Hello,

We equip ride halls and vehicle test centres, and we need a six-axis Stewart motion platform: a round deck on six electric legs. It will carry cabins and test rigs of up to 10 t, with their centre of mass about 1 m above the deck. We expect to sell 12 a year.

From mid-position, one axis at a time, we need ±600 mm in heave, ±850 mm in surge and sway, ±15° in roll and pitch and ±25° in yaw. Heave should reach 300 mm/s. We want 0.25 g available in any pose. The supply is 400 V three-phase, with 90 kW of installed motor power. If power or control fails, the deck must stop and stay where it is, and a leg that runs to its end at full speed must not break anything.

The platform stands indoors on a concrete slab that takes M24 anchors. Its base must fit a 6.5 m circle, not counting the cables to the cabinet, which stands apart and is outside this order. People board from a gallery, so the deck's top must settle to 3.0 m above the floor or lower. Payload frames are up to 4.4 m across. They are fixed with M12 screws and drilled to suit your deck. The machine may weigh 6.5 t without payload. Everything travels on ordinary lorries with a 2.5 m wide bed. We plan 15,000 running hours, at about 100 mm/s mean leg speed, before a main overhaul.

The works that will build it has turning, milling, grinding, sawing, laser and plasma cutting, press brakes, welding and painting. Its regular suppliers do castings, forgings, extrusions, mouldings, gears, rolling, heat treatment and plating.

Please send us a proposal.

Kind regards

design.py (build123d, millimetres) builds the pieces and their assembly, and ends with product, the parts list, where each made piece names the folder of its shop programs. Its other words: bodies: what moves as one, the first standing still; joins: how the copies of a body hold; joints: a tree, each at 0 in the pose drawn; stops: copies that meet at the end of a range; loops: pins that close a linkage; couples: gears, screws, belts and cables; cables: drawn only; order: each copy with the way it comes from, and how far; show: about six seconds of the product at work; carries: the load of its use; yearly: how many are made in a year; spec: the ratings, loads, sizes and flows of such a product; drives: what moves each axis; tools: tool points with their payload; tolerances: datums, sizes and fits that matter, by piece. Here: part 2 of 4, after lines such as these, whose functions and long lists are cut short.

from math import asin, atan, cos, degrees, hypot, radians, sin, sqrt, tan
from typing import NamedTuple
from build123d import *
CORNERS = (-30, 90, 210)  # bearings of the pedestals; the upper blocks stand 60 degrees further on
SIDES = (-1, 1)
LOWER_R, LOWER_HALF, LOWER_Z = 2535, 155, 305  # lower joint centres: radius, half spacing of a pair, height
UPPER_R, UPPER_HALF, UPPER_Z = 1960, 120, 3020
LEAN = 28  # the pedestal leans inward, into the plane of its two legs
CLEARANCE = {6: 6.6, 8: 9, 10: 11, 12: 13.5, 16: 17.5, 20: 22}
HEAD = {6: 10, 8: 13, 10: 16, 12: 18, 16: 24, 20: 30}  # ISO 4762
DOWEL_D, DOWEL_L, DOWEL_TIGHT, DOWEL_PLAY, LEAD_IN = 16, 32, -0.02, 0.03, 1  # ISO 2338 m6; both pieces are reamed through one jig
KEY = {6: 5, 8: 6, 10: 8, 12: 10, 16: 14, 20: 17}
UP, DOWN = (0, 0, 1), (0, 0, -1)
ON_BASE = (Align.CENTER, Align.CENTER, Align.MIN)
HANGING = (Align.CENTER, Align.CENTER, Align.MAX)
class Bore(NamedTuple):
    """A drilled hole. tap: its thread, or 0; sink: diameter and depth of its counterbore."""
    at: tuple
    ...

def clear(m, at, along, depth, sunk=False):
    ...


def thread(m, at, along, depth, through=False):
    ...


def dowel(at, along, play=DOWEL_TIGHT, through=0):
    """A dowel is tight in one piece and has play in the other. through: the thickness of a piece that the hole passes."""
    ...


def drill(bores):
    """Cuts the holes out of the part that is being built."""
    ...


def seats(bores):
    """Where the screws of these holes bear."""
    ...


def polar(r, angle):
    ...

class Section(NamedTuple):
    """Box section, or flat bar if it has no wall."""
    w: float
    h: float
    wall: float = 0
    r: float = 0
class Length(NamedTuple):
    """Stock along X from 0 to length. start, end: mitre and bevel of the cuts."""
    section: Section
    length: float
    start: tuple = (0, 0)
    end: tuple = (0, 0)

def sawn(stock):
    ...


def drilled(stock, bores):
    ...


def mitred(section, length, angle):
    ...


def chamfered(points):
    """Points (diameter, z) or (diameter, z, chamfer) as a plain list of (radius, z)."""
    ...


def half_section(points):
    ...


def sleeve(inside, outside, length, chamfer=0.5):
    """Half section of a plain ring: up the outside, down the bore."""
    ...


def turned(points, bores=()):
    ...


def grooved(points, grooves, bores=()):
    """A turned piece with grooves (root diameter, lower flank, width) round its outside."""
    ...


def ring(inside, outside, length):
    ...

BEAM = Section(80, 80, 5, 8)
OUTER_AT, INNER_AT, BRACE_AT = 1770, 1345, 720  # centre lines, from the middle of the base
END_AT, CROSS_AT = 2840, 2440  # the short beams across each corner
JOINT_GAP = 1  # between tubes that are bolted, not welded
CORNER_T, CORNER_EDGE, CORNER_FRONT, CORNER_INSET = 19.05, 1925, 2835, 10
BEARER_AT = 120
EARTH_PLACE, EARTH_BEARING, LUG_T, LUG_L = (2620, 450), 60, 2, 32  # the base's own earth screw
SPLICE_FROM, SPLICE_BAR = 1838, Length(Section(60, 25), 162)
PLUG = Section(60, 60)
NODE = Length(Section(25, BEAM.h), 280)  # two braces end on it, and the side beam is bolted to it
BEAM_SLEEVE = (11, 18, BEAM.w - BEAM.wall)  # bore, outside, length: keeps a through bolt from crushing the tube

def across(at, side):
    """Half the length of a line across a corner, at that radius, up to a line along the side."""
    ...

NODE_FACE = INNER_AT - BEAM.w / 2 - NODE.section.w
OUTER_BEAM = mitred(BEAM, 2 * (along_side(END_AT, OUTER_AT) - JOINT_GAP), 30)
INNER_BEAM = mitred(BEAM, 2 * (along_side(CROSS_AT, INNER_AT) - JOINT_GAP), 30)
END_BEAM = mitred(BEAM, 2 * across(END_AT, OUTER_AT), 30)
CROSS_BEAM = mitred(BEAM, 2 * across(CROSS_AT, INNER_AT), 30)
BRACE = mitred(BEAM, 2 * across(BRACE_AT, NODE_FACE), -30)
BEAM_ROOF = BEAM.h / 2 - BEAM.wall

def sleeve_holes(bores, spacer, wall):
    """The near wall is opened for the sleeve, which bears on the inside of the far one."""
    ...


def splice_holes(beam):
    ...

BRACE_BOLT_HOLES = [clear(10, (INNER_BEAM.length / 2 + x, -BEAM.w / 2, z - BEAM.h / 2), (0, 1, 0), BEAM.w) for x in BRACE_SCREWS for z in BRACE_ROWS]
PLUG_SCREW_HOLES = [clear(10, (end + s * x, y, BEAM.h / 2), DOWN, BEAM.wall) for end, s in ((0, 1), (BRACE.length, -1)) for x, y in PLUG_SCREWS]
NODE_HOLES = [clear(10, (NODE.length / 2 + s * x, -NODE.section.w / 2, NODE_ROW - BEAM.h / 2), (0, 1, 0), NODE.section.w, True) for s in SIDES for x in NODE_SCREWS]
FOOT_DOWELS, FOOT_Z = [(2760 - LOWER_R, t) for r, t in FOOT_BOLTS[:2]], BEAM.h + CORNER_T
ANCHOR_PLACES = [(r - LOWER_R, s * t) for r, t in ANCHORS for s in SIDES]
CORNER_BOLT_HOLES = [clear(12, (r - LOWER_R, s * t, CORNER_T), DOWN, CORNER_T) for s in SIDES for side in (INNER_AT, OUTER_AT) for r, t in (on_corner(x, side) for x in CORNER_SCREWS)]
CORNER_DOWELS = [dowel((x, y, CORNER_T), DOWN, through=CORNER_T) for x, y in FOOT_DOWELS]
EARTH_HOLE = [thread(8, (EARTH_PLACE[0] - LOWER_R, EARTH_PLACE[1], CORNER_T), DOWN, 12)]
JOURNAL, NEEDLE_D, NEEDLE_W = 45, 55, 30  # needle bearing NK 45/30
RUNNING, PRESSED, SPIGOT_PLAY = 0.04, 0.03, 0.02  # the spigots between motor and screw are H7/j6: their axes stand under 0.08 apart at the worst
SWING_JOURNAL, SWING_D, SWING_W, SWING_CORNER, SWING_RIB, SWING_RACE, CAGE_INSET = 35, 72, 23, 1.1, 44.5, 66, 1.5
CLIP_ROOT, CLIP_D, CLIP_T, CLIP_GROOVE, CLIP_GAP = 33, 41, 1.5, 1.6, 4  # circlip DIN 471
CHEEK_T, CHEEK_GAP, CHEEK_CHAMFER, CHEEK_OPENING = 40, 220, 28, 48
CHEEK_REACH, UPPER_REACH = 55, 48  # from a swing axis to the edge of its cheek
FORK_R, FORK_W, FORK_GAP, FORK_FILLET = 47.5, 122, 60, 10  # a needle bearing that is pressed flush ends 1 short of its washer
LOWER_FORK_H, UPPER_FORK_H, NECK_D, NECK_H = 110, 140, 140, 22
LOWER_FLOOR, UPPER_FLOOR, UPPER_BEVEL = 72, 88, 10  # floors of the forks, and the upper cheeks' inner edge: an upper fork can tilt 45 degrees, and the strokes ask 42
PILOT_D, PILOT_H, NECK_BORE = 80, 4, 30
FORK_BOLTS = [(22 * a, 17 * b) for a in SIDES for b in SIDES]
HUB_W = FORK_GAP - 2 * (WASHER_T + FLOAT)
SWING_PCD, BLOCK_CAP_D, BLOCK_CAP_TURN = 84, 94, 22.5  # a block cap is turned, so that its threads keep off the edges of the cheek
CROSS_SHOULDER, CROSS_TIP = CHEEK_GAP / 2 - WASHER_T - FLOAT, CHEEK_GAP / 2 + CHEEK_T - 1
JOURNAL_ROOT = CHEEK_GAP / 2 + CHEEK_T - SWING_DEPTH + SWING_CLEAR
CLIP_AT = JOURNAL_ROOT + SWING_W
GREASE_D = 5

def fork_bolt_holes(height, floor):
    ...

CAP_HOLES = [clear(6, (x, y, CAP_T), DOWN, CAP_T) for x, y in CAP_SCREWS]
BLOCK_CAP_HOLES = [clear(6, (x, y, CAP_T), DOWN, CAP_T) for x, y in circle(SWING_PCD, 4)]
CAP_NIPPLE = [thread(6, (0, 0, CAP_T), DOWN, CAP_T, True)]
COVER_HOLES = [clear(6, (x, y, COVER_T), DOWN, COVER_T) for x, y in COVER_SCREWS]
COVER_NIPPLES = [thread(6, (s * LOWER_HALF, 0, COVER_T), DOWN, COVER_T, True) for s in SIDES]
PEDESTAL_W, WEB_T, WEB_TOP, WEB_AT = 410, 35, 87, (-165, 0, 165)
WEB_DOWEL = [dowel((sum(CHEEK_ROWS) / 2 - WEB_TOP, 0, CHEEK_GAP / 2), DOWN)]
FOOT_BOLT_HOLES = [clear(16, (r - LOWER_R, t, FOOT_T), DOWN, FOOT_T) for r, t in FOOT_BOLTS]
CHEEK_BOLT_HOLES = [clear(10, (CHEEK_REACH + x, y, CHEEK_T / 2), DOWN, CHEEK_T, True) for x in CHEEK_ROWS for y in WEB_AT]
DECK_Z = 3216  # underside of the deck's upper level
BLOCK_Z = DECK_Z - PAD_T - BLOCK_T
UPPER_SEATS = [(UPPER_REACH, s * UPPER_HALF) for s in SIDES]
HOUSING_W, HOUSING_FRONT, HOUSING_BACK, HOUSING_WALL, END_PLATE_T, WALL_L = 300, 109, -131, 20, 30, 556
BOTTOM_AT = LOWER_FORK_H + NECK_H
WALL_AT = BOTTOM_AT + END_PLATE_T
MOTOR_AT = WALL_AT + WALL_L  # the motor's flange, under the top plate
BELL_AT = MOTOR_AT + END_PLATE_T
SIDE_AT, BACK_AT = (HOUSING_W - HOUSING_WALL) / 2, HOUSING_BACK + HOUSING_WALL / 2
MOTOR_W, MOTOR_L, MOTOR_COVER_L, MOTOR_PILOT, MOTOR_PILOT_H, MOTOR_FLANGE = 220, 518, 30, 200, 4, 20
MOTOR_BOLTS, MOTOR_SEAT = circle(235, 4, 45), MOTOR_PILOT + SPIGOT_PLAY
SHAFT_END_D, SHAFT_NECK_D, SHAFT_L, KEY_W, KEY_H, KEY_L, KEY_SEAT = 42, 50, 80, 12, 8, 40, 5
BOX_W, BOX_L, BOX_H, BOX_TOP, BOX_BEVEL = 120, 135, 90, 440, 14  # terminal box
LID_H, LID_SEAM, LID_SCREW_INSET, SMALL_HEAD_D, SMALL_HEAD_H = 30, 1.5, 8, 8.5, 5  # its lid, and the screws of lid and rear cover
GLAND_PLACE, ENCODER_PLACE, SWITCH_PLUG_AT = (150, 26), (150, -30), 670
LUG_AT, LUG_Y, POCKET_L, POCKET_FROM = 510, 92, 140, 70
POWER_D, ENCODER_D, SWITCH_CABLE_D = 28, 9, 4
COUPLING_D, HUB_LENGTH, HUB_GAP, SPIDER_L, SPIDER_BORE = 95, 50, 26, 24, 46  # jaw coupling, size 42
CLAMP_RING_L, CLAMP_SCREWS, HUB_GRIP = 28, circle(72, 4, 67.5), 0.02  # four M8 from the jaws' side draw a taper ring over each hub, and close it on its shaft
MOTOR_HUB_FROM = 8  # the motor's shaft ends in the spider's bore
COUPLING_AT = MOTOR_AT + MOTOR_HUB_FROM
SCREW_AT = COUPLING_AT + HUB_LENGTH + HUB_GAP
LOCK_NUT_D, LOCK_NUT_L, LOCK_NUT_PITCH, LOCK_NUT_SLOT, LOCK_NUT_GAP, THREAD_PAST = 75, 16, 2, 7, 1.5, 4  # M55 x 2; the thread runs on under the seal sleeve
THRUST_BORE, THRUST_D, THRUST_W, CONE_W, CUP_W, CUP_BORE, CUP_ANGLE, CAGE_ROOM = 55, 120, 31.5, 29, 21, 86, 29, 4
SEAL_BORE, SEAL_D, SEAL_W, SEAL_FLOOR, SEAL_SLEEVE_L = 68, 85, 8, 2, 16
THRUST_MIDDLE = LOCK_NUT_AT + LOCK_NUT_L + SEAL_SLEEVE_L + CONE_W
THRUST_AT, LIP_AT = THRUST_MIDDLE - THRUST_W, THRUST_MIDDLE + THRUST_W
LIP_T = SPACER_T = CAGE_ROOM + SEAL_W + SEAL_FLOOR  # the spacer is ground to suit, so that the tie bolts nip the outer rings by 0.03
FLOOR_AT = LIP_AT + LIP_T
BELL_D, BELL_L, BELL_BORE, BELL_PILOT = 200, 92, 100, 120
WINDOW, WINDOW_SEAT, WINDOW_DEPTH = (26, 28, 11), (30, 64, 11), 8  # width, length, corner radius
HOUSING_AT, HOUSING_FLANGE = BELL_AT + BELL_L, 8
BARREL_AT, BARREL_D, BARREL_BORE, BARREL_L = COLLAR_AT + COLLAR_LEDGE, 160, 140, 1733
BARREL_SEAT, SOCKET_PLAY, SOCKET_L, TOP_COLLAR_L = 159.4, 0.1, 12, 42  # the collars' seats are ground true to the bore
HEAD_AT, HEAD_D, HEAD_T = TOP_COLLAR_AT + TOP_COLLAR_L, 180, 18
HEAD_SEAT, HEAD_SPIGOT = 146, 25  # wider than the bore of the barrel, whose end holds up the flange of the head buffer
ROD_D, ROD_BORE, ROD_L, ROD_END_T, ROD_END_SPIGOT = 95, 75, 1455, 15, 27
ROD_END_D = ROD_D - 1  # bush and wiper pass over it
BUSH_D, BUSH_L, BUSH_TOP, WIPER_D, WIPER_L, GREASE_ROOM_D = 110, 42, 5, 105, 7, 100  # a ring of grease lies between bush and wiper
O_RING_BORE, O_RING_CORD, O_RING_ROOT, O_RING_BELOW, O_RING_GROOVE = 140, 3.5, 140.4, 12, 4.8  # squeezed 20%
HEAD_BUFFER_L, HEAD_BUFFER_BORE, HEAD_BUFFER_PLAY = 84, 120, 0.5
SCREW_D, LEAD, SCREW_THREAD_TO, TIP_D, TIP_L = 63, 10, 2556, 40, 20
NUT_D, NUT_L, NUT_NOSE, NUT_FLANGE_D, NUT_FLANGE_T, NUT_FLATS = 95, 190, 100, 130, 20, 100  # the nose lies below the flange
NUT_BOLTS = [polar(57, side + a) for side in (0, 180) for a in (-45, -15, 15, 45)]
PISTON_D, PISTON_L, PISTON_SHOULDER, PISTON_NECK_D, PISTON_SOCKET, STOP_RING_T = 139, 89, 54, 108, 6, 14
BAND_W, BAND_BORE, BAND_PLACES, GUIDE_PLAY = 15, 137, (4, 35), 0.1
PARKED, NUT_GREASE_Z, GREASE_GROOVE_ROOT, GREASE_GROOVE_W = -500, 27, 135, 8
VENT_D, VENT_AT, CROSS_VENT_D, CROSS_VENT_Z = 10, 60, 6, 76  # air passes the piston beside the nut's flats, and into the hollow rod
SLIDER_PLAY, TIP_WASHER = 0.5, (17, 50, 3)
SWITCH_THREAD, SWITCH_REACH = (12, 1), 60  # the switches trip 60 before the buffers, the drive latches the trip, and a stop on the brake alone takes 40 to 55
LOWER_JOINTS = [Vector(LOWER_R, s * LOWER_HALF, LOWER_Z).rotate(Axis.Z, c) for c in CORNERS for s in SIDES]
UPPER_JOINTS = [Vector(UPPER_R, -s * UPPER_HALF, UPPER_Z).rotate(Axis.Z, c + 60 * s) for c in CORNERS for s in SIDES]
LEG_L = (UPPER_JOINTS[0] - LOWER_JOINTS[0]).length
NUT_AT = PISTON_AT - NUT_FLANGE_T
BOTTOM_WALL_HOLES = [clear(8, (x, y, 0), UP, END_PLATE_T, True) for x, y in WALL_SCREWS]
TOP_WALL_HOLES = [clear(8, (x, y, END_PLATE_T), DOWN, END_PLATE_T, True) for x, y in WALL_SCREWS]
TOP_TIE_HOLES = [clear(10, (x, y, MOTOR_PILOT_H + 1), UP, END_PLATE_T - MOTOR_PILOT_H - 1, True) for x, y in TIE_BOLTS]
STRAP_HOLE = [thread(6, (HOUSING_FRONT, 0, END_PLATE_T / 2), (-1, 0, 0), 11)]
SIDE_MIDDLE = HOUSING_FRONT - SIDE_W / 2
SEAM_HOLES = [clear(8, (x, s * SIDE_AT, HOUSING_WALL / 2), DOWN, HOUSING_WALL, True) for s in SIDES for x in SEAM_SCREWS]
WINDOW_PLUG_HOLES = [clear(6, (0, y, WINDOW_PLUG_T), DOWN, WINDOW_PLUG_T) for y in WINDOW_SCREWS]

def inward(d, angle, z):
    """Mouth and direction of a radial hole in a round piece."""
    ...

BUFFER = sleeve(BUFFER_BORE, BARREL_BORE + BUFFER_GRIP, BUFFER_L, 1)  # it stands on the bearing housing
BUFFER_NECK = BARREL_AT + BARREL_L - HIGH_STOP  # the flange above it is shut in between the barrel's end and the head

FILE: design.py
HEAD_BUFFER = [(BARREL_BORE - HEAD_BUFFER_PLAY, 0, 1), (BARREL_BORE - HEAD_BUFFER_PLAY, BUFFER_NECK), (HEAD_SEAT - HEAD_BUFFER_PLAY, BUFFER_NECK),
               (HEAD_SEAT - HEAD_BUFFER_PLAY, HEAD_BUFFER_L, 0.5), (HEAD_BUFFER_BORE, HEAD_BUFFER_L, 1), (HEAD_BUFFER_BORE, 0, 1)]


def make_buffer():
    return turned(BUFFER)


def make_head_buffer():
    return turned(HEAD_BUFFER)


# ---------------------------------------------------------------- rod and piston
NUT_ROOM = NUT_L - NUT_NOSE - NUT_FLANGE_T + 2
PISTON = [(PISTON_D, 0, 1), (PISTON_D, PISTON_SHOULDER, 1), (PISTON_NECK_D, PISTON_SHOULDER), (PISTON_NECK_D, PISTON_L, 0.5), (ROD_D + SOCKET_PLAY, PISTON_L, 0.5),
          (ROD_D + SOCKET_PLAY, PISTON_L - PISTON_SOCKET), (ROD_BORE, PISTON_L - PISTON_SOCKET, 0.5), (ROD_BORE, NUT_ROOM, 1), (NUT_D, NUT_ROOM), (NUT_D, 0, 1)]
PISTON_GROOVES = [(BAND_BORE, z - 0.1, BAND_W + 0.2) for z in BAND_PLACES] + [(GREASE_GROOVE_ROOT, NUT_GREASE_Z - GREASE_GROOVE_W / 2, GREASE_GROOVE_W)]
PISTON_HOLES = [thread(8, (x, y, 0), UP, 18) for x, y in NUT_BOLTS] + [Bore(*inward(PISTON_D, 0, NUT_GREASE_Z), GREASE_D, (PISTON_D - NUT_D) / 2 + 1)]
PISTON_VENTS = [Bore((0, s * VENT_AT, 0), UP, VENT_D, PISTON_SHOULDER) for s in SIDES]
PISTON_VENTS += [Bore(*inward(PISTON_NECK_D, 90 * s, CROSS_VENT_Z), CROSS_VENT_D, (PISTON_NECK_D - ROD_BORE) / 2 + 1) for s in SIDES]
SKIRT_TOP = STOP_RING_T + NUT_FLANGE_T - 1  # the skirt round the nut's flange gives the switches a steel face
STOP_RING_BORE = NUT_D + SOCKET_PLAY  # the nut's nose centres the ring, clear of the barrel's bore
STOP_RING = [(PISTON_D, 0, 1), (PISTON_D, SKIRT_TOP, 0.5), (NUT_FLANGE_D + 2, SKIRT_TOP, 0.5), (NUT_FLANGE_D + 2, STOP_RING_T), (STOP_RING_BORE, STOP_RING_T, 1), (STOP_RING_BORE, 0, 0.5)]
STOP_RING_HOLES = [clear(8, (x, y, 0), UP, STOP_RING_T, True) for x, y in NUT_BOLTS]
STOP_RING_VENTS = [Bore((0, s * VENT_AT, 0), UP, VENT_D, STOP_RING_T) for s in SIDES]
ROD_END = [(0, -ROD_END_SPIGOT), (ROD_BORE - SOCKET_PLAY, -ROD_END_SPIGOT, 1), (ROD_BORE - SOCKET_PLAY, 0), (ROD_END_D, 0, 5), (ROD_END_D, ROD_END_T, 1),
           (PILOT_D, ROD_END_T, 0.5), (PILOT_D, ROD_END_T - PILOT_H - 1), (0, ROD_END_T - PILOT_H - 1)]
ROD_END_HOLES = [thread(12, (x, y, ROD_END_T - PILOT_H - 1), DOWN, 24) for x, y in FORK_BOLTS]
SLIDER = sleeve(TIP_D + 0.1, ROD_BORE - SLIDER_PLAY, TIP_L - 0.2, 1)


def make_piston():
    return grooved(PISTON, PISTON_GROOVES, PISTON_HOLES + PISTON_VENTS)


def make_stop_ring():
    return turned(STOP_RING, STOP_RING_HOLES + STOP_RING_VENTS)


def make_rod():
    return ring(ROD_BORE, ROD_D, ROD_L)


def make_rod_end():
    return turned(ROD_END, ROD_END_HOLES)


def make_tip_slider():
    return turned(SLIDER)


# ================================================================ deck
# Three fields of joists (x toward a pedestal) lie between three pairs of main beams (x toward an upper block).
# The deck parts along the middle of each field into three welded sectors, 2.44 m wide on a lorry. They are welded in one jig, bolted together.
DECK_R, RIM = 2440, Section(50, 110, 5, 8)
RIM_ARCS = {"Long rim end": (0, 42), "Rim arc": (42, 102), "Short rim end": (102, 120)}  # from seam to seam in a sector
CHORD, STRUT, POST, TIE = Section(50, 100, 5, 8), Section(50, 80, 8, 12), Section(50, 50, 4, 6), Section(30, 30, 5, 7)
# The members between the blocks are sized for fatigue, with 10 t shared by all pads, their centre 1 m up. The top has no diagonals, so side load bends main beams and ties.
# Stress range at the welds at 0.3 g, in heave and in surge or sway: tubes 44 and 48 MPa, main bars 26 and 56, solid ties 21 and 75.
# Bars are bevelled and welded right through, and weld toes within 600 of a block are ground (class 90).
THICK_CHORD, HEAVY_CHORD, THICK_POST = CHORD._replace(wall=8, r=12), CHORD._replace(wall=10, r=15), POST._replace(wall=6, r=9)
SOLID_CHORD, SEAM_BAR, SOLID_TIE = (Section(*section[:2]) for section in (CHORD, STRUT, TIE))
TRUSS_DROP, STRUT_SLOPE, BLOCK_SLOPE, PROP_SLOPE = 380, 27, 26, 58
JOISTS, MAIN_AT, MAIN_SPLICE = (490, 985, 1480), 250, 1450  # from its splice to the rim a main beam is solid
TIE_ROWS, TIE_RISE = {900: 2, 1250: 3, 1640: 3, 2040: 2}, 70  # each row and the joist that it reaches
TRIANGLE_AT, LONG_SIDE_AT, SHORT_SIDE_AT, CROSS_BEAMS = 457, 885, 975, (975, 1790, 2120)
KNEE_AT, TIP_POST_AT, DIAGONAL_ENDS = 1490, 1440, (36, 405)
# The seams have class 12.9 bolts with class 12 nuts and 300 HV washers, tightened to 70 kN (M12), 125 kN (M16) and 160 kN (M20)
DECK_BOLTS = [(x, 22 * s) for x in (170, 250, 400, 1300, 1590, 1990) for s in SIDES]  # through the middle joists
SEAM_BOLTS, SEAM_DOWEL_L = (40, 125), 100  # up the seam posts; a dowel between them takes the shear
# One M20 on its axis splices the bottom chord, through a solid block at each end. It carries 38 kN at rest, and 96 kN with all 10 t at the middle of the deck.
SEAM_BLOCK_L, CHORD_THREAD, DRIVER_HOLE_D = 120, 46, 32  # it is put in and driven through the tube, from the corner
CENTRE_PAD_W, CENTRE_BOLT_AT = 100, 80  # one over the welded tips of each sector, its thread in their crotch
JOIST_VENT_D, JOIST_VENT_AT, JOIST_VENT_Z = 12, 1445, 34  # low and high, so that a joist can be turned over for the other side
MOUNT, MAIN_MOUNTS, BAR_MOUNTS, JOIST_MOUNTS = Length(Section(40, RIM.h - CHORD.h), 60), [1180], [1950, 2060], [1500]  # pads level with the rim, M12 for the payload and for lifting eyes; a round frame of 4.4 m covers them all
TOP, LOW, HALF = DECK_Z + CHORD.h / 2, DECK_Z - TRUSS_DROP + CHORD.h / 2, CHORD.w / 2
POST_FROM = LOW + CHORD.h / 2
RIM_CHORD = DECK_R - RIM.w - 0.25  # a straight cut stands this far out in the rolled rim


class Member(NamedTuple):
    """A deck tube: its stock, the frame it lies in, and whether its third of the deck starts at a pedestal (0) or a block (60)."""
    stock: Length
    plane: Plane
    turn: float


def member(section, p, q, first=None, last=None, turn=0, up=UP):
    """From p to q on its centre line; first and last are the normals of the faces that its ends meet."""
    p, q = Vector(p), Vector(q)
    x = (q - p).normalized()
    plane = Plane(p, x_dir=x, z_dir=Vector(up) - x * x.dot(Vector(up)))
    cuts = [tuple(round(-degrees(atan(n.dot(way) / n.dot(x))), 3) + 0.0 for way in (plane.y_dir, plane.z_dir)) for n in (Vector(first or x), Vector(last or x))]
    return Member(Length(section, (q - p).length, *cuts), plane, turn)


def to_rim(start, first=None, turn=0, section=CHORD):
    x = sqrt(RIM_CHORD ** 2 - start[1] ** 2)
    return member(section, (*start, TOP), (x, start[1], TOP), first, (x, start[1], 0), turn)


def joist(y, section):
    return to_rim(((MAIN_AT + HALF + y * cos(radians(60))) / sin(radians(60)), y), (*polar(1, -30), 0), section=section)


def chord(at, half, z, face, turn=60, section=CHORD):
    """Across its third of the deck; face: the bearing of the normal of what its +y end meets."""
    return member(section, (at, -half, z), (at, half, z), (*polar(1, -face), 0), (*polar(1, face), 0), turn)


def upright(section, x, y, turn=0, up=(1, 0, 0)):
    return member(section, (x, y, POST_FROM), (x, y, DECK_Z), turn=turn, up=up)


def rising(section, x, y, slope, first, turn=0):
    return member(section, (x, y, LOW), (x + (DECK_Z - LOW) / tan(radians(slope)), y, DECK_Z), first, UP, turn)


KNEE = (cos(radians(STRUT_SLOPE / 2)), 0, sin(radians(STRUT_SLOPE / 2)))
MIDDLE_JOIST = to_rim((HALF / tan(radians(60)), HALF), (*polar(1, -30), 0), section=HEAVY_CHORD)
LONG_JOIST, MID_JOIST, SHORT_JOIST = map(joist, JOISTS, (CHORD, CHORD, HEAVY_CHORD))
MAIN_BEAM = member(HEAVY_CHORD, (TRIANGLE_AT + HALF, MAIN_AT, TOP), (MAIN_SPLICE, MAIN_AT, TOP), turn=60)
MAIN_BAR = to_rim((MAIN_SPLICE, MAIN_AT), turn=60, section=SOLID_CHORD)
TOP_TRIANGLE = chord(TRIANGLE_AT, (TRIANGLE_AT * sin(radians(60)) - CHORD.w) / cos(radians(60)), TOP, 150)
DECK_CROSS_BEAMS = [chord(x, MAIN_AT - HALF, TOP, 90) for x in CROSS_BEAMS]
TIE_BAYS = list(zip((CHORD.w, *(y + HALF for y in JOISTS)), (y - HALF for y in JOISTS)))
TIES = {(x, bay): member(SOLID_TIE if bay else TIE, (x, TIE_BAYS[bay][0], DECK_Z + TIE_RISE), (x, TIE_BAYS[bay][1], DECK_Z + TIE_RISE)) for x, bays in TIE_ROWS.items() for bay in range(bays)}
SHORT_TIES, LONG_TIES = [m for (x, bay), m in TIES.items() if not bay], [m for (x, bay), m in TIES.items() if bay]
LONG_SIDE = member(THICK_CHORD, (LONG_SIDE_AT, across(LONG_SIDE_AT, SHORT_SIDE_AT), LOW), (LONG_SIDE_AT, SEAM_BLOCK_L, LOW), (*polar(1, 120), 0))
SEAM_BLOCK = member(SOLID_CHORD, (LONG_SIDE_AT, SEAM_BLOCK_L, LOW), (LONG_SIDE_AT, 0, LOW))
SHORT_SIDE = chord(SHORT_SIDE_AT, across(SHORT_SIDE_AT, LONG_SIDE_AT), LOW, 120, 60, SOLID_CHORD)
LOW_TRIANGLE = chord(TRIANGLE_AT, across(TRIANGLE_AT, LONG_SIDE_AT - HALF), LOW, 60)
DIAGONAL = member(THICK_CHORD, (TRIANGLE_AT + HALF, DIAGONAL_ENDS[0], LOW), (SHORT_SIDE_AT - HALF, DIAGONAL_ENDS[1], LOW), (1, 0, 0), (1, 0, 0), 60)
OUTRIGGER = member(CHORD, (LONG_SIDE_AT + HALF, JOISTS[0], LOW), (KNEE_AT, JOISTS[0], LOW), last=KNEE)
RIM_STRUT = rising(CHORD, KNEE_AT, JOISTS[0], STRUT_SLOPE, KNEE)
BLOCK_STRUT = rising(STRUT, SHORT_SIDE_AT + HALF, MAIN_AT, BLOCK_SLOPE, (1, 0, 0), 60)
PROP = rising(POST, LONG_SIDE_AT + HALF, HALF, PROP_SLOPE, (1, 0, 0))
SEAM_POST = upright(SEAM_BAR, LONG_SIDE_AT + HALF - SEAM_BAR.h / 2, HALF)
WIDE_POSTS = [upright(CHORD, LONG_SIDE_AT + HALF, JOISTS[0]), upright(CHORD, TRIANGLE_AT, MAIN_AT, 60, (0, 1, 0))]
POSTS = [upright(THICK_POST, TIP_POST_AT, JOISTS[0]), upright(THICK_POST, SHORT_SIDE_AT, MAIN_AT, 60)]
WEB_DIAGONAL = member(POST, (LONG_SIDE_AT + HALF + CHORD.h / 2, JOISTS[0], DECK_Z - 30), (TIP_POST_AT - POST.h / 2, JOISTS[0], POST_FROM + 30), (1, 0, 0), (1, 0, 0))
JOIST_SLEEVE = (14, 25, HEAVY_CHORD.w - HEAVY_CHORD.wall)  # yields at 120 kN
JOIST_BOLT_HOLES = [clear(12, (x - MIDDLE_JOIST.plane.origin.X, HALF, z), (0, -1, 0), CHORD.w) for x, z in DECK_BOLTS]
MIDDLE_JOIST_HOLES = JOIST_BOLT_HOLES + sleeve_holes(JOIST_BOLT_HOLES, JOIST_SLEEVE, HEAVY_CHORD.wall)
SEAM_POST_HOLES = [clear(16, (x, -HALF, 0), (0, 1, 0), SEAM_BAR.w) for x in SEAM_BOLTS]
SEAM_DOWEL_HOLE = [dowel((sum(SEAM_BOLTS) / 2, -HALF, 0), (0, 1, 0), through=SEAM_BAR.w)]
SEAM_BLOCK_HOLE, SEAM_BLOCK_THREAD = [clear(20, (0, 0, 0), (1, 0, 0), SEAM_BLOCK_L)], [thread(20, (SEAM_BLOCK_L, 0, 0), (-1, 0, 0), CHORD_THREAD)]
DRIVER_WAY = Vector(*polar(1, 120))  # down the long side's axis, as the short side sees it
DRIVER_HOLE = [Bore(tuple(DRIVER_WAY * -40), tuple(DRIVER_WAY), DRIVER_HOLE_D, 52)]
MOUNTS = ((MAIN_BEAM, MAIN_MOUNTS), (MAIN_BAR, BAR_MOUNTS), (LONG_JOIST, JOIST_MOUNTS), (MID_JOIST, JOIST_MOUNTS))
# Under each pad a hole right through clears the bolt's tip
MAIN_BEAM_HOLES, MAIN_BAR_HOLES, LONG_JOIST_HOLES, MID_JOIST_HOLES = ([clear(12, (x - m.plane.origin.X, 0, CHORD.h / 2), DOWN, CHORD.h) for x in places] for m, places in MOUNTS)
LONG_JOIST_VENTS, MID_JOIST_VENTS = ([Bore((JOIST_VENT_AT - m.plane.origin.X, HALF, s * JOIST_VENT_Z), (0, -1, 0), JOIST_VENT_D, CHORD.w) for s in SIDES] for m in (LONG_JOIST, MID_JOIST))
CENTRE_PAD = mitred(Section(CENTRE_PAD_W, MOUNT.section.h), CENTRE_PAD_W * tan(radians(60)), 60)  # its tip is on +Y
CENTRE_THREAD = [thread(12, (CENTRE_PAD.length / 2, CENTRE_PAD_W / 2 - CENTRE_BOLT_AT, MOUNT.section.h / 2), DOWN, MOUNT.section.h, True)]
MOUNT_THREAD = [thread(12, (MOUNT.length / 2, 0, MOUNT.section.h / 2), DOWN, MOUNT.section.h, True)]
RIM_R = DECK_R - RIM.w / 2


def rolled_rim(start, end):
    with BuildPart() as arc:
        with BuildSketch(Plane.XZ):
            with Locations((RIM_R, 0)):
                RectangleRounded(RIM.w, RIM.h, RIM.r)
                RectangleRounded(RIM.w - 2 * RIM.wall, RIM.h - 2 * RIM.wall, RIM.r - RIM.wall, mode=Mode.SUBTRACT)
        revolve(axis=Axis.Z, revolution_arc=end - start)
    return arc.part


def make_rim_arc():
    return rolled_rim(*RIM_ARCS["Rim arc"])


def make_long_rim_end():
    return rolled_rim(*RIM_ARCS["Long rim end"])


def make_short_rim_end():
    return rolled_rim(*RIM_ARCS["Short rim end"])


def make_seam_post():
    return drilled(SEAM_POST.stock, SEAM_POST_HOLES + SEAM_DOWEL_HOLE)


def make_seam_block():
    return drilled(SEAM_BLOCK.stock, SEAM_BLOCK_HOLE)


def make_tapped_seam_block():
    return drilled(SEAM_BLOCK.stock, SEAM_BLOCK_THREAD)


def make_centre_pad():
    return drilled(CENTRE_PAD, CENTRE_THREAD)


def make_mounting_pad():
    return drilled(MOUNT, MOUNT_THREAD)


def make_middle_joist():
    return drilled(MIDDLE_JOIST.stock, MIDDLE_JOIST_HOLES)


def make_joist_sleeve():
    return ring(*JOIST_SLEEVE)


def make_long_joist():
    return drilled(LONG_JOIST.stock, LONG_JOIST_HOLES + LONG_JOIST_VENTS)


def make_mid_joist():
    return drilled(MID_JOIST.stock, MID_JOIST_HOLES + MID_JOIST_VENTS)


def make_short_joist():
    return sawn(SHORT_JOIST.stock)


def make_main_beam():
    return drilled(MAIN_BEAM.stock, MAIN_BEAM_HOLES)


def make_main_bar():
    return drilled(MAIN_BAR.stock, MAIN_BAR_HOLES)


def make_top_triangle():
    return sawn(TOP_TRIANGLE.stock)


def make_deck_cross_beam():
    return sawn(DECK_CROSS_BEAMS[0].stock)


def make_short_tie():
    return sawn(SHORT_TIES[0].stock)


def make_long_tie():
    return sawn(LONG_TIES[0].stock)


def make_long_side():
    return sawn(LONG_SIDE.stock)


def make_short_side():
    return drilled(SHORT_SIDE.stock, DRIVER_HOLE)


def make_low_triangle():
    return sawn(LOW_TRIANGLE.stock)


def make_diagonal():
    return sawn(DIAGONAL.stock)


def make_outrigger():
    return sawn(OUTRIGGER.stock)


def make_rim_strut():
    return sawn(RIM_STRUT.stock)


def make_block_strut():
    return sawn(BLOCK_STRUT.stock)


def make_middle_strut():
    return sawn(PROP.stock)


def make_wide_post():
    return sawn(WIDE_POSTS[0].stock)


def make_post():
    return sawn(POSTS[0].stock)


def make_web_diagonal():
    return sawn(WEB_DIAGONAL.stock)


# ================================================================ bought parts
def make_screw(m, length):
    with BuildPart() as screw:
        Cylinder(HEAD[m] / 2, m, align=ON_BASE)
        Cylinder(m / 2, length, align=HANGING)
        with BuildSketch(Plane.XY.offset(m)):
            RegularPolygon(KEY[m] / 2, 6, major_radius=False)
        extrude(amount=-0.55 * m, mode=Mode.SUBTRACT)
    return screw.part


def make_dowel(length=DOWEL_L):
    with BuildPart() as pin:
        Cylinder(DOWEL_D / 2, length, align=ON_BASE)
        chamfer(pin.edges().filter_by(GeomType.CIRCLE), DOWEL_D / 10)
    return pin.part


NUTS = {12: (18, 10.8), 16: (24, 14.8)}  # ISO 4032: across flats, height
WASHERS = {12: (13, 24, 2.5), 16: (17, 30, 3)}  # ISO 7089: bore, outside, thickness


def make_nut(m):
    flats, height = NUTS[m]
    with BuildPart() as nut:
        with BuildSketch():
            RegularPolygon(flats / 2, 6, major_radius=False)
        extrude(amount=height)
        revolve(half_section([(m, 0), (1.2 * flats, 0, 0.1 * flats), (1.2 * flats, height, 0.1 * flats), (m, height)]), Axis.Z, mode=Mode.INTERSECT)
    return nut.part


def make_washer(m):
    return ring(*WASHERS[m])


def make_earth_lug():
    """Its barrel points along +X."""
    with BuildPart() as lug:
        with BuildSketch():
            SlotCenterPoint((LUG_L / 4, 0), (0, 0), 16)
            Circle(4.2, mode=Mode.SUBTRACT)
        extrude(amount=LUG_T)
        with BuildSketch(Plane.YZ.offset(LUG_L)):
            with Locations((0, 5.5)):
                Circle(5)
        extrude(amount=-LUG_L / 2)
    return lug.part


def fitting(thread_d, thread_l, flats, hexagon_l, body_d, body_l, bore=0):
    """A threaded fitting that bears on z = 0: thread below, hexagon and round body above."""
    with BuildPart() as piece:
        Cylinder(thread_d / 2, thread_l, align=HANGING)
        with BuildSketch():
            RegularPolygon(flats / 2, 6, major_radius=False)
        extrude(amount=hexagon_l)
        Cylinder(body_d / 2, body_l, align=ON_BASE)
        chamfer(piece.edges().sort_by(Axis.Z)[-1], (body_d - bore) / 5)
        if bore:
            Cylinder(bore / 2, 2 * body_l, mode=Mode.SUBTRACT)
    return piece.part


NIPPLE = (6, 5.5, 7, 3, 6.5, 12)  # DIN 71412 A
RELIEF_VALVE = (6, 5.5, 8, 4, 7, 9)
SWITCH = (SWITCH_THREAD[0], 9, 17, 4, 14, 14)
BREATHER = (SWITCH_THREAD[0], 7, 14, 4, 12, 10)
GLAND = (40, 9, 46, 14, 42, 36, POWER_D)
ENCODER_PLUG = (20, 9, 26, 10, 26, 55)
SWITCH_PLUG, STRAP_W, STRAP_T = (24, 30, 16), 14, 3  # along the leg, across it, high
SPLIT_PLAY = 0.2  # between the parts of a bought unit that move on each other


def make_grease_nipple():
    return fitting(*NIPPLE)


def make_relief_valve():
    return fitting(*RELIEF_VALVE)


def make_limit_switch():
    return fitting(*SWITCH)


def make_breather():
    return fitting(*BREATHER)


def make_power_gland():
    return fitting(*GLAND)


def make_encoder_plug():
    return fitting(*ENCODER_PLUG)


def make_switch_plug():
    """It hangs in front of the motor, along -X from the screw of its strap."""
    drop = MOTOR_AT + END_PLATE_T / 2 - SWITCH_PLUG_AT
    with BuildPart() as plug:
        Cylinder(STRAP_W / 2, STRAP_T, align=ON_BASE)
        with Locations((-drop / 2, 0, STRAP_T)):
            Box(drop, STRAP_W - 2, STRAP_T / 2, align=HANGING)
        with Locations((-drop, 0, STRAP_T / 2)):
            Box(*SWITCH_PLUG, align=ON_BASE)
        Hole(CLEARANCE[6] / 2)
    return plug.part


TRUNK_PLUG = (120, 110, 64)  # hood of one leg's multipole plug
TRUNK_GLANDS = ((-22, 46, 36), (18, 20, 24), (40, 16, 20))  # place, diameter and length: for power, signals and, on one hood, the base's earth


def make_trunk_plug():
    """Its glands stand on x = 0."""
    length, width, height = TRUNK_PLUG
    with BuildPart() as hood:
        Box(length, width, height, align=(Align.MIN, Align.CENTER, Align.MIN))
        fillet(hood.edges().filter_by(Axis.X), 12)
        with BuildSketch(Plane.YZ.offset(length)):
            with Locations((0, height / 2)):
                RectangleRounded(width - 16, height - 16, 6)
            with Locations((width / 2 - 12, height / 2)):
                Rectangle(8, 12, mode=Mode.SUBTRACT)
        extrude(amount=-25, mode=Mode.SUBTRACT)
        for y, d, reach in TRUNK_GLANDS:
            with BuildSketch(Plane.YZ):
                with Locations((y, height / 2)):
                    RegularPolygon(d / 2, 6, major_radius=False, rotation=30)
            extrude(amount=-reach)
    return hood.part


def make_swing_inner_ring():
    """Rollers and cage are drawn as one with it"""
    with BuildPart() as inner:
        with BuildSketch(Plane.XZ):
            with Locations((0, SWING_W / 2)):
                Circle((SWING_RACE - SPLIT_PLAY) / 2)
            with Locations((SWING_RIB / 2, CAGE_INSET)):
                Rectangle(SWING_RACE, SWING_W - 2 * CAGE_INSET, align=Align.MIN, mode=Mode.INTERSECT)
            Polygon(*chamfered([(SWING_RIB, 0), (SWING_RIB, SWING_W), (SWING_JOURNAL, SWING_W, SWING_CORNER), (SWING_JOURNAL, 0, SWING_CORNER)]), align=None)
        revolve(axis=Axis.Z)
    return inner.part


def make_swing_outer_ring():
    """Its spherical raceway keeps it on the rollers."""
    with BuildPart() as outer:
        with BuildSketch(Plane.XZ):
            Polygon(*chamfered(sleeve(SWING_RIB, SWING_D, SWING_W, SWING_CORNER)), align=None)
            with Locations((0, SWING_W / 2)):
                Circle(SWING_RACE / 2, mode=Mode.SUBTRACT)
        revolve(axis=Axis.Z)
    return outer.part


def make_circlip():
    """Its ears are left off"""
    with BuildPart() as clip:
        with BuildSketch():
            Circle(CLIP_D / 2)
            Circle(CLIP_ROOT / 2, mode=Mode.SUBTRACT)
            Rectangle(CLIP_D, CLIP_GAP, align=(Align.MIN, Align.CENTER), mode=Mode.SUBTRACT)
        extrude(amount=CLIP_T)
    return clip.part


def make_needle_bearing():
    return turned(sleeve(JOURNAL, NEEDLE_D, NEEDLE_W))


CUP_MOUTH = CUP_BORE + 2 * CUP_W * tan(radians(CUP_ANGLE))


def make_thrust_inner_ring():
    """Its back face lies on z = 0. Rollers and cage are drawn as one with it"""
    rollers = CUP_MOUTH - SPLIT_PLAY
    return turned([(CUP_BORE, 0), (rollers, THRUST_W - CUP_W), (CUP_BORE - SPLIT_PLAY, THRUST_W), (SEAL_BORE + 8, THRUST_W), (SEAL_BORE + 4, CONE_W), (THRUST_BORE, CONE_W, 1.5), (THRUST_BORE, 0, 1.5)])


def make_thrust_outer_ring():
    """Half of the ring between the cups is drawn as one with it"""
    return turned([(THRUST_D, 0), (THRUST_D, THRUST_W, 1.5), (CUP_BORE, THRUST_W), (CUP_MOUTH, THRUST_W - CUP_W), (CUP_MOUTH, 0)])


def make_shaft_seal():
    return turned(sleeve(SEAL_BORE, SEAL_D, SEAL_W))


def make_wiper():
    return turned(sleeve(ROD_D, WIPER_D, WIPER_L))


def make_guide_band():
    return ring(BAND_BORE, BARREL_BORE - GUIDE_PLAY, BAND_W)


def make_o_ring():
    with BuildPart() as seal:
        Torus((O_RING_BORE + O_RING_CORD) / 2, O_RING_CORD / 2)
    return seal.part


def make_tip_washer():
    return ring(*TIP_WASHER)


def make_lock_nut():
    with BuildPart() as nut:
        revolve(half_section(sleeve(THRUST_BORE, LOCK_NUT_D, LOCK_NUT_L, 1)), Axis.Z)
        with PolarLocations(LOCK_NUT_D / 2, 4):
            Box(6, 7, LOCK_NUT_SLOT, align=ON_BASE, mode=Mode.SUBTRACT)
    return nut.part


KEY_PLANE = Plane.YZ.offset(SHAFT_END_D / 2 - KEY_SEAT)


def key_seat(z):
    with BuildSketch(KEY_PLANE) as seat:
        with Locations((0, z)):
            SlotOverall(KEY_L, KEY_W, rotation=90)
    return seat.sketch


def make_key():
    with BuildPart() as key:
        extrude(key_seat(0), KEY_H)
    return key.part


def make_coupling_hub():
    """Its four jaws stand on +Z."""
    with BuildPart() as hub:
        revolve(half_section(sleeve(SHAFT_END_D - HUB_GRIP, COUPLING_D, HUB_LENGTH, 1)), Axis.Z)
        Box(SHAFT_END_D / 2 - KEY_SEAT + KEY_H + 0.3, KEY_W, HUB_LENGTH, align=(Align.MIN, Align.CENTER, Align.MIN), mode=Mode.SUBTRACT)
        with BuildSketch(Plane.XY.offset(CLAMP_RING_L)):
            Circle(COUPLING_D / 2)
            Circle(SHAFT_END_D / 2 + 6, mode=Mode.SUBTRACT)
        extrude(amount=2, mode=Mode.SUBTRACT)
        with BuildSketch(Plane.XY.offset(HUB_LENGTH)):
            with Locations(CLAMP_SCREWS):
                RegularPolygon(KEY[8] / 2, 6, major_radius=False)
        extrude(amount=-5, mode=Mode.SUBTRACT)
        extrude(jaws(4, 22.5, HUB_LENGTH), HUB_GAP - 3)
    return hub.part


def jaws(count, first, z):
    with BuildSketch(Plane.XY.offset(z)) as claws:
        with PolarLocations(0, count, first):
            Polygon(polar(32, -12), polar(46, -12), polar(46, 12), polar(32, 12), align=None)
    return claws.sketch


def make_spider():
    with BuildPart() as spider:
        Cylinder(44, SPIDER_L, align=ON_BASE)
        Cylinder(SPIDER_BORE / 2, SPIDER_L, align=ON_BASE, mode=Mode.SUBTRACT)
        extrude(jaws(8, 22.5, 0), SPIDER_L, mode=Mode.SUBTRACT)
    return spider.part


BOX_Z = BOX_TOP - MOTOR_AT
MOTOR_HOLES = [clear(12, (x, y, -MOTOR_FLANGE), UP, MOTOR_FLANGE) for x, y in MOTOR_BOLTS]
MOTOR_SOCKETS = [Bore((*place, BOX_Z), DOWN, d, length + 3, True, d, 1.5) for place, (d, length, *_) in ((GLAND_PLACE, GLAND), (ENCODER_PLACE, ENCODER_PLUG))]
ROTOR_D, ROTOR_FROM, ROTOR_TO = 120, -380, -70

def corner_screws(face, width, length, depth):
    """Sinks a screw head into each corner of a lid on the part that is being built."""
    with Locations(face), GridLocations(width, length, 2, 2):
        Box(4 * LID_SCREW_INSET, 4 * LID_SCREW_INSET, depth, align=HANGING, mode=Mode.SUBTRACT)
    with Locations(face.offset(-depth)), GridLocations(width - 2 * LID_SCREW_INSET, length - 2 * LID_SCREW_INSET, 2, 2):
        Cylinder(SMALL_HEAD_D / 2, SMALL_HEAD_H, align=ON_BASE)


def make_motor_case():
    """The flange lies on z = 0, the terminal box on +X."""
    with BuildPart() as case:
        with BuildSketch():
            RectangleRounded(MOTOR_W, MOTOR_W, 12)
        extrude(amount=-MOTOR_L)
        with BuildSketch(Plane.XY.offset(-MOTOR_FLANGE)):
            for y in (-80, -50, -22, 22, 50, 80):
                with Locations([Rot(0, 0, a) * Pos(MOTOR_W / 2, y) for a in range(0, 360, 90)]):
                    Rectangle(8, 5)
        extrude(amount=MOTOR_FLANGE - MOTOR_L, mode=Mode.SUBTRACT)
        with BuildSketch(*[Plane.XY.offset(z) for z in (-MOTOR_FLANGE, -MOTOR_FLANGE - POCKET_L)]):
            Rectangle(MOTOR_W, MOTOR_W)
            RectangleRounded(MOTOR_W - 4, MOTOR_W - 4, 10, mode=Mode.SUBTRACT)
        extrude(amount=-2, mode=Mode.SUBTRACT)
        with BuildSketch(Plane.XY.offset(-MOTOR_FLANGE)):
            with GridLocations(MOTOR_W, MOTOR_W, 2, 2):
                RectangleRounded(MOTOR_W - 2 * POCKET_FROM, MOTOR_W - 2 * POCKET_FROM, 10)
        extrude(amount=-POCKET_L, mode=Mode.SUBTRACT)
        Cylinder(MOTOR_PILOT / 2, MOTOR_PILOT_H, align=ON_BASE)
        with Locations((MOTOR_W / 2 - 4, 0, BOX_Z)):
            Box(BOX_H + 4, BOX_W, BOX_L, align=(Align.MIN, Align.CENTER, Align.MAX))
        chamfer(case.faces().sort_by(Axis.X)[-1].edges(), BOX_BEVEL)
        lid = Plane((MOTOR_W / 2 + BOX_H, 0, BOX_Z - BOX_L / 2), x_dir=(0, 1, 0), z_dir=(1, 0, 0))
        with BuildSketch(lid.offset(-LID_H)):
            Rectangle(BOX_W, BOX_L)
            Rectangle(BOX_W - 2 * LID_SEAM, BOX_L - 2 * LID_SEAM, mode=Mode.SUBTRACT)
        extrude(amount=LID_SEAM, mode=Mode.SUBTRACT)
        corner_screws(lid, BOX_W, BOX_L, LID_H - 8)
        with BuildSketch(*[Plane.XZ.offset(s * LUG_Y) for s in SIDES]):
            with Locations((MOTOR_W / 2 - 2, LUG_AT - MOTOR_AT)):
                Polygon((0, -32), (48, -14), (48, 14), (0, 32), align=None)
            with Locations((MOTOR_W / 2 + 26, LUG_AT - MOTOR_AT)):
                Circle(10, mode=Mode.SUBTRACT)
        extrude(amount=3, both=True)
        with Locations((0, 0, MOTOR_PILOT_H)):
            Cylinder((SHAFT_NECK_D + SPLIT_PLAY) / 2, MOTOR_L + MOTOR_PILOT_H, align=HANGING, mode=Mode.SUBTRACT)
        with Locations((0, 0, ROTOR_FROM - SPLIT_PLAY)):
            Cylinder(ROTOR_D / 2 + 1, ROTOR_TO - ROTOR_FROM + 2 * SPLIT_PLAY, align=ON_BASE, mode=Mode.SUBTRACT)
        drill(MOTOR_HOLES + MOTOR_SOCKETS)
    return case.part


def make_motor_cover():
    with BuildPart() as cover:
        with BuildSketch():
            RectangleRounded(MOTOR_W, MOTOR_W, 12)
        extrude(amount=-MOTOR_COVER_L)
        chamfer(cover.faces().sort_by(Axis.Z)[0].edges(), 8)
        corner_screws(Plane((0, 0, -MOTOR_COVER_L), z_dir=DOWN), MOTOR_W, MOTOR_W, MOTOR_COVER_L / 2)
    return cover.part


def make_motor_shaft():
    neck = MOTOR_HUB_FROM - 2
    with BuildPart() as shaft:
        revolve(half_section([(0, 10 - MOTOR_L), (SHAFT_NECK_D, 10 - MOTOR_L), (SHAFT_NECK_D, ROTOR_FROM), (ROTOR_D, ROTOR_FROM), (ROTOR_D, ROTOR_TO), (SHAFT_NECK_D, ROTOR_TO),
                              (SHAFT_NECK_D, neck), (SHAFT_END_D, neck), (SHAFT_END_D, SHAFT_L, 1), (0, SHAFT_L)]), Axis.Z)
        extrude(key_seat(MOTOR_HUB_FROM + HUB_LENGTH / 2), KEY_H, mode=Mode.SUBTRACT)
    return shaft.part


SCREW_TIP = SCREW_THREAD_TO + TIP_L - SCREW_AT
TIP_THREAD = [thread(16, (0, 0, SCREW_TIP), DOWN, 32)]
NUT_HOLES = [clear(8, (x, y, 0), UP, NUT_FLANGE_T) for x, y in NUT_BOLTS] + [Bore(*inward(NUT_D, 0, NUT_FLANGE_T + NUT_GREASE_Z), GREASE_D, (NUT_D - SCREW_D) / 2 + 1)]


def make_ball_screw():
    shoulder, collar, top = THRUST_MIDDLE + CONE_W - SCREW_AT, FLOOR_AT - SCREW_AT, SCREW_TIP - TIP_L
    with BuildPart() as screw:
        revolve(half_section([(0, 0), (SHAFT_END_D, 0, 1), (SHAFT_END_D, HUB_LENGTH), (THRUST_BORE, HUB_LENGTH, 1), (THRUST_BORE, shoulder), (SEAL_BORE, shoulder, 1), (SEAL_BORE, collar, 1),
                              (SCREW_D, collar), (SCREW_D, top, 1), (TIP_D, top), (TIP_D, SCREW_TIP, 1), (0, SCREW_TIP)]), Axis.Z)
        extrude(key_seat(HUB_LENGTH / 2), KEY_H, mode=Mode.SUBTRACT)
        drill(TIP_THREAD)
    return screw.part


def make_ball_nut():
    bore, body, top = SCREW_D + SPLIT_PLAY, NUT_D - RUNNING, NUT_L - NUT_NOSE
    with BuildPart() as nut:
        revolve(half_section([(NUT_FLANGE_D, 0, 1), (NUT_FLANGE_D, NUT_FLANGE_T, 1), (body, NUT_FLANGE_T), (body, top, 1), (bore, top), (bore, -NUT_NOSE), (body, -NUT_NOSE, 1), (body, 0)]), Axis.Z)
        Box(NUT_FLANGE_D + 2, NUT_FLATS, 2 * NUT_L, mode=Mode.INTERSECT)
        drill(NUT_HOLES)
    return nut.part


# ================================================================ where everything sits
def each(frames, *places):
    """Every place in every frame, frame by frame."""
    for inner in places:
        frames = [outer * place for outer in frames for place in (inner if isinstance(inner, list) else [inner])]
    return frames


def at(z):
    return Pos(0, 0, z)


def frame(origin, x, z):
    x, z = Vector(x), Vector(z).normalized()
    return Plane(origin, x_dir=x - z * x.dot(z), z_dir=z).location


def lying(stock, distance):
    """A base beam across the x axis, its y toward the middle."""
    return frame((distance, -stock.length / 2, BEAM.h / 2), (0, 1, 0), UP)


def lattice(*members):
    """Each member in all three thirds of the deck, and its twin across the third's middle if it has one."""
    places = []
    for c in CORNERS:
        for m in members:
            o, x, z = (Vector(v.X, -v.Y, v.Z) for v in (m.plane.origin, m.plane.x_dir, m.plane.z_dir))
            twin = [frame(o, x, -z if m.stock.start[0] or m.stock.end[0] else z)] if m.plane.origin.Y > 0 else []
            places += each([Rot(0, 0, c + m.turn)], twin + [m.plane.location])
    return places


LEGS = range(6)
AT_CORNERS, AT_BLOCKS = [Rot(0, 0, c) for c in CORNERS], [Rot(0, 0, c + 60) for c in CORNERS]
SLOPE_OUT = Vector(cos(radians(LEAN)), 0, sin(radians(LEAN)))
SLOPE_DOWN = Vector(sin(radians(LEAN)), 0, -cos(radians(LEAN)))
LOWER_AXES = [SLOPE_OUT.rotate(Axis.Z, c) for c in CORNERS for s in SIDES]
UPPER_AXES = [Vector(1, 0, 0).rotate(Axis.Z, c + 60 * s) for c in CORNERS for s in SIDES]
LEG_AXES = [(b - a).normalized() for a, b in zip(LOWER_JOINTS, UPPER_JOINTS)]
CYLINDERS = [frame(a, u, d) for a, u, d in zip(LOWER_JOINTS, LOWER_AXES, LEG_AXES)]
RODS = [frame(a, u, d) for a, u, d in zip(LOWER_JOINTS, UPPER_AXES, LEG_AXES)]
UPPER_FORKS = each(RODS, at(LEG_L) * Rot(180, 0, 0))
FORKS = CYLINDERS + UPPER_FORKS
LOWER_CROSSES = [frame(a, -d, u) for a, u, d in zip(LOWER_JOINTS, LOWER_AXES, LEG_AXES)]
UPPER_CROSSES = [frame(b, d, u) for b, u, d in zip(UPPER_JOINTS, UPPER_AXES, LEG_AXES)]
CROSSES, BOTH_WAYS = LOWER_CROSSES + UPPER_CROSSES, [Rot(180, 0, 0), Location()]
EARS = each(FORKS, [Rot(-90 * s, 0, 0) for s in SIDES])


def on_slope(u, top, outward=1, y=0):
    """A pedestal plate whose middle lies u outward of the joints and whose top edge is that far down the slope."""
    return frame(Vector(LOWER_R, y, LOWER_Z) + SLOPE_OUT * u + SLOPE_DOWN * top, SLOPE_DOWN, SLOPE_OUT * outward)


OUTER_BEAMS, INNER_BEAMS = each(AT_BLOCKS, lying(OUTER_BEAM, OUTER_AT)), each(AT_BLOCKS, lying(INNER_BEAM, INNER_AT))
NODES = each(AT_BLOCKS, lying(NODE, NODE_FACE + NODE.section.w / 2))
BRACES = each(AT_CORNERS, Pos(2 * BRACE_AT, 0, 0) * Rot(0, 0, 180) * lying(BRACE, BRACE_AT) * Pos(BRACE.length, 0, 0) * Rot(0, 0, 180))
CORNER_PLATES, FEET = each(AT_CORNERS, Pos(LOWER_R, 0, BEAM.h)), each(AT_CORNERS, Pos(LOWER_R, 0, FOOT_Z))
INNER_CHEEKS, OUTER_CHEEKS = (each(AT_CORNERS, on_slope(s * (CHEEK_GAP + CHEEK_T) / 2, -CHEEK_REACH, s)) for s in SIDES)
WEBS, HALF_IN = each(AT_CORNERS, [on_slope(0, WEB_TOP, y=y) for y in WEB_AT]), at(-DOWEL_L / 2)
COVERS = each(INNER_CHEEKS + OUTER_CHEEKS, Pos(CHEEK_REACH, 0, CHEEK_T / 2) * Rot(0, 0, 90))
UPPER_CHEEKS = each(AT_BLOCKS, [frame((UPPER_R + s * (CHEEK_GAP + CHEEK_T) / 2, 0, UPPER_Z - UPPER_REACH), UP, (s, 0, 0)) for s in SIDES])
BLOCK_PLATES = each(AT_BLOCKS, Pos(UPPER_R, 0, BLOCK_Z))
FORK_CAPS = each(EARS, at(FORK_W / 2))
BLOCK_CAPS = each(UPPER_CHEEKS, [Pos(x, y, CHEEK_T / 2) * Rot(0, 0, s * BLOCK_CAP_TURN) for s, (x, y) in zip(SIDES, UPPER_SEATS)])
JOURNALS = each(CROSSES, BOTH_WAYS)
MOTORS, BOTTOMS, BARRELS = each(CYLINDERS, at(MOTOR_AT)), each(CYLINDERS, at(BOTTOM_AT)), each(CYLINDERS, at(BARREL_AT))
BACKS = each(CYLINDERS, frame((BACK_AT, 0, WALL_AT), UP, (-1, 0, 0)))
HEADS, STOP_RINGS = each(CYLINDERS, at(HEAD_AT)), each(RODS, at(NUT_AT - STOP_RING_T))
MIDDLE_JOISTS = lattice(MIDDLE_JOIST)
SPLICES = [Rot(0, 0, a) * Pos(SPLICE_FROM, 0, BEAM_ROOF - SPLICE_BAR.section.h / 2) for a in (180, 0)]
EARTH_LUGS = each(CORNER_PLATES[:1], Pos(EARTH_HOLE[0].at) * Rot(0, 0, EARTH_BEARING))
PLUG_Z = BEAM_ROOF - PLUG.h / 2
TRUNK_ENDS = [Pos(2780, -2175, 0) * Rot(0, 0, -5), Pos(2950, -1150, 0) * Rot(0, 0, -60)]  # where the two bundles fan out, on the floor toward the cabinet
TRUNK_FAN, TRUNK_PITCH = 360, 120
TRUNK_PLUGS = [TRUNK_ENDS[2 <= i < 4] * Pos(TRUNK_FAN, TRUNK_PITCH * place, 0) for i, place in enumerate((0.5, -0.5, 0.5, -0.5, -1.5, 1.5))]
WINDOW_PLUGS = each(CYLINDERS, frame((BELL_D / 2 - WINDOW_DEPTH, 0, BELL_AT + BELL_L / 2), (0, 1, 0), (1, 0, 0)))
SWITCH_PLUGS = each(MOTORS, frame(STRAP_HOLE[0].at, UP, (1, 0, 0)))
SEAM_POSTS, SEAM_BLOCKS = lattice(SEAM_POST), lattice(SEAM_BLOCK)
SEAM_SEATS = each(SEAM_POSTS[1::2], seats(SEAM_POST_HOLES), [Location(), at(-2 * SEAM_BAR.w) * Rot(180, 0, 0)])  # under a head, under its nut, and so on
JOIST_SEATS = each(MIDDLE_JOISTS[1::2], seats(JOIST_BOLT_HOLES), [Location(), at(-2 * CHORD.w) * Rot(180, 0, 0)])

PLACES = {
    "Outer beam": OUTER_BEAMS,
    "Inner beam": INNER_BEAMS,
    "Brace": BRACES,
    "Splice bar": each(OUTER_BEAMS, Pos(OUTER_BEAM.length / 2, 0, 0), SPLICES) + each(INNER_BEAMS, Pos(INNER_BEAM.length / 2, 0, 0), SPLICES),
    "Splice screw": each(OUTER_BEAMS, seats(splice_holes(OUTER_BEAM))) + each(INNER_BEAMS, seats(splice_holes(INNER_BEAM))),
    "Left brace plug": each(BRACES, at(PLUG_Z)),
    "Right brace plug": each(BRACES, Pos(BRACE.length, 0, PLUG_Z) * Rot(0, 0, 180)),
    "Plug screw": each(BRACES, seats(PLUG_SCREW_HOLES)),
    "Brace node": NODES,
    "Node screw": each(NODES, seats(NODE_HOLES)),
    "Beam sleeve": each(INNER_BEAMS, seats(BRACE_BOLT_HOLES), at(-BEAM_SLEEVE[2])),
    "Brace bolt": each(INNER_BEAMS, seats(BRACE_BOLT_HOLES)),
    "Corner plate": CORNER_PLATES,
    "End beam": each(AT_CORNERS, lying(END_BEAM, END_AT)),
    "Cross beam": each(AT_CORNERS, lying(CROSS_BEAM, CROSS_AT)),
    "Corner link": each(AT_CORNERS, [Rot(0, 0, 60 * s) * Pos(INNER_AT + BEAM.w / 2 + JOINT_GAP, -s * (CORNER_EDGE + BEAM.w / 2), BEAM.h / 2) for s in SIDES]),
    "Bearer": each(AT_CORNERS, [Pos(CROSS_AT + BEAM.w / 2, s * BEARER_AT, BEAM.h / 2) for s in SIDES]),
    "Anchor boss": each(CORNER_PLATES, [Pos(x, y, -BEAM.h) for x, y in ANCHOR_PLACES]),
    "Earth lug": EARTH_LUGS,
    "Earth screw": each(EARTH_LUGS, at(LUG_T)),
    "Corner bolt": each(CORNER_PLATES, seats(CORNER_BOLT_HOLES)),
    "Pedestal foot": FEET,
    "Foot dowel": each(CORNER_PLATES, seats(CORNER_DOWELS), HALF_IN),
    "Foot bolt": each(FEET, seats(FOOT_BOLT_HOLES)),
    "Pedestal web": WEBS,
    "Cheek dowel": each(WEBS, seats(WEB_DOWEL), HALF_IN),
    "Inner cheek": INNER_CHEEKS,
    "Outer cheek": OUTER_CHEEKS,
    "Cheek screw": each(OUTER_CHEEKS, seats(CHEEK_BOLT_HOLES)),
    "Bearing cover": COVERS,
    "Cover screw": each(COVERS, seats(COVER_HOLES)),
    "Cover nipple": each(COVERS, seats(COVER_NIPPLES)),
    "Joint cross": CROSSES,
    "Swing inner ring": each(JOURNALS, at(JOURNAL_ROOT)),
    "Swing outer ring": each(JOURNALS, at(JOURNAL_ROOT)),
    "Circlip": each(JOURNALS, at(CLIP_AT)),
    "Cross pin": each(FORKS, Rot(90, 0, 0)),
    "Thrust washer": each(CROSSES, [Rot(-90, 0, 0) * at(HUB_W / 2)] + each(BOTH_WAYS, at(CROSS_SHOULDER))),
    "Pin washer": each(CROSSES, Rot(90, 0, 0) * at(HUB_W / 2)),
    "Lower fork": CYLINDERS,
    "Upper fork": UPPER_FORKS,
    "Lower fork bolt": each(CYLINDERS, seats(fork_bolt_holes(LOWER_FORK_H, LOWER_FLOOR))),
    "Upper fork bolt": each(UPPER_FORKS, seats(fork_bolt_holes(UPPER_FORK_H, UPPER_FLOOR))),
    "Fork bearing": each(EARS, at(FORK_W / 2 - NEEDLE_W)),
    "Bearing cap": FORK_CAPS,
    "Block cap": BLOCK_CAPS,
    "Cap screw": each(FORK_CAPS, seats(CAP_HOLES)) + each(BLOCK_CAPS, seats(BLOCK_CAP_HOLES)),
    "Cap nipple": each(FORK_CAPS + BLOCK_CAPS, seats(CAP_NIPPLE)),
    "Neck": each(CYLINDERS, at(LOWER_FORK_H)),
    "Bottom plate": BOTTOMS,
    "Side plate": each(CYLINDERS, [frame((SIDE_MIDDLE, s * SIDE_AT, WALL_AT), UP, (0, 1, 0)) for s in SIDES]),
    "Back plate": BACKS,
    "Top plate": MOTORS,
    "Bottom screw": each(BOTTOMS, seats(BOTTOM_WALL_HOLES)),
    "Top screw": each(MOTORS, seats(TOP_WALL_HOLES)),
    "Back screw": each(BACKS, seats(SEAM_HOLES)),
    "Motor case": MOTORS,
    "Motor cover": each(MOTORS, at(-MOTOR_L)),
    "Motor shaft": MOTORS,
    "Motor screw": each(MOTORS, seats(MOTOR_HOLES)),
    "Power gland": each(MOTORS, seats(MOTOR_SOCKETS[:1])),
    "Encoder plug": each(MOTORS, seats(MOTOR_SOCKETS[1:2])),
    "Switch plug": SWITCH_PLUGS,
    "Strap screw": each(SWITCH_PLUGS, at(STRAP_T)),
    "Key": each(CYLINDERS, [at(z + HUB_LENGTH / 2) for z in (COUPLING_AT, SCREW_AT)]),
    "Coupling hub": each(CYLINDERS, [at(COUPLING_AT), at(SCREW_AT + HUB_LENGTH) * Rot(180, 0, 0)]),
    "Spider": each(CYLINDERS, at(SCREW_AT - (HUB_GAP + SPIDER_L) / 2)),
    "Bell": each(CYLINDERS, at(BELL_AT)),
    "Window plug": WINDOW_PLUGS,
    "Window screw": each(WINDOW_PLUGS, seats(WINDOW_PLUG_HOLES)),
    "Tie bolt": each(MOTORS, seats(TOP_TIE_HOLES)),
    "Bearing housing": each(CYLINDERS, at(HOUSING_AT)),
    "Bearing spacer": each(CYLINDERS, at(THRUST_AT - SPACER_T)),
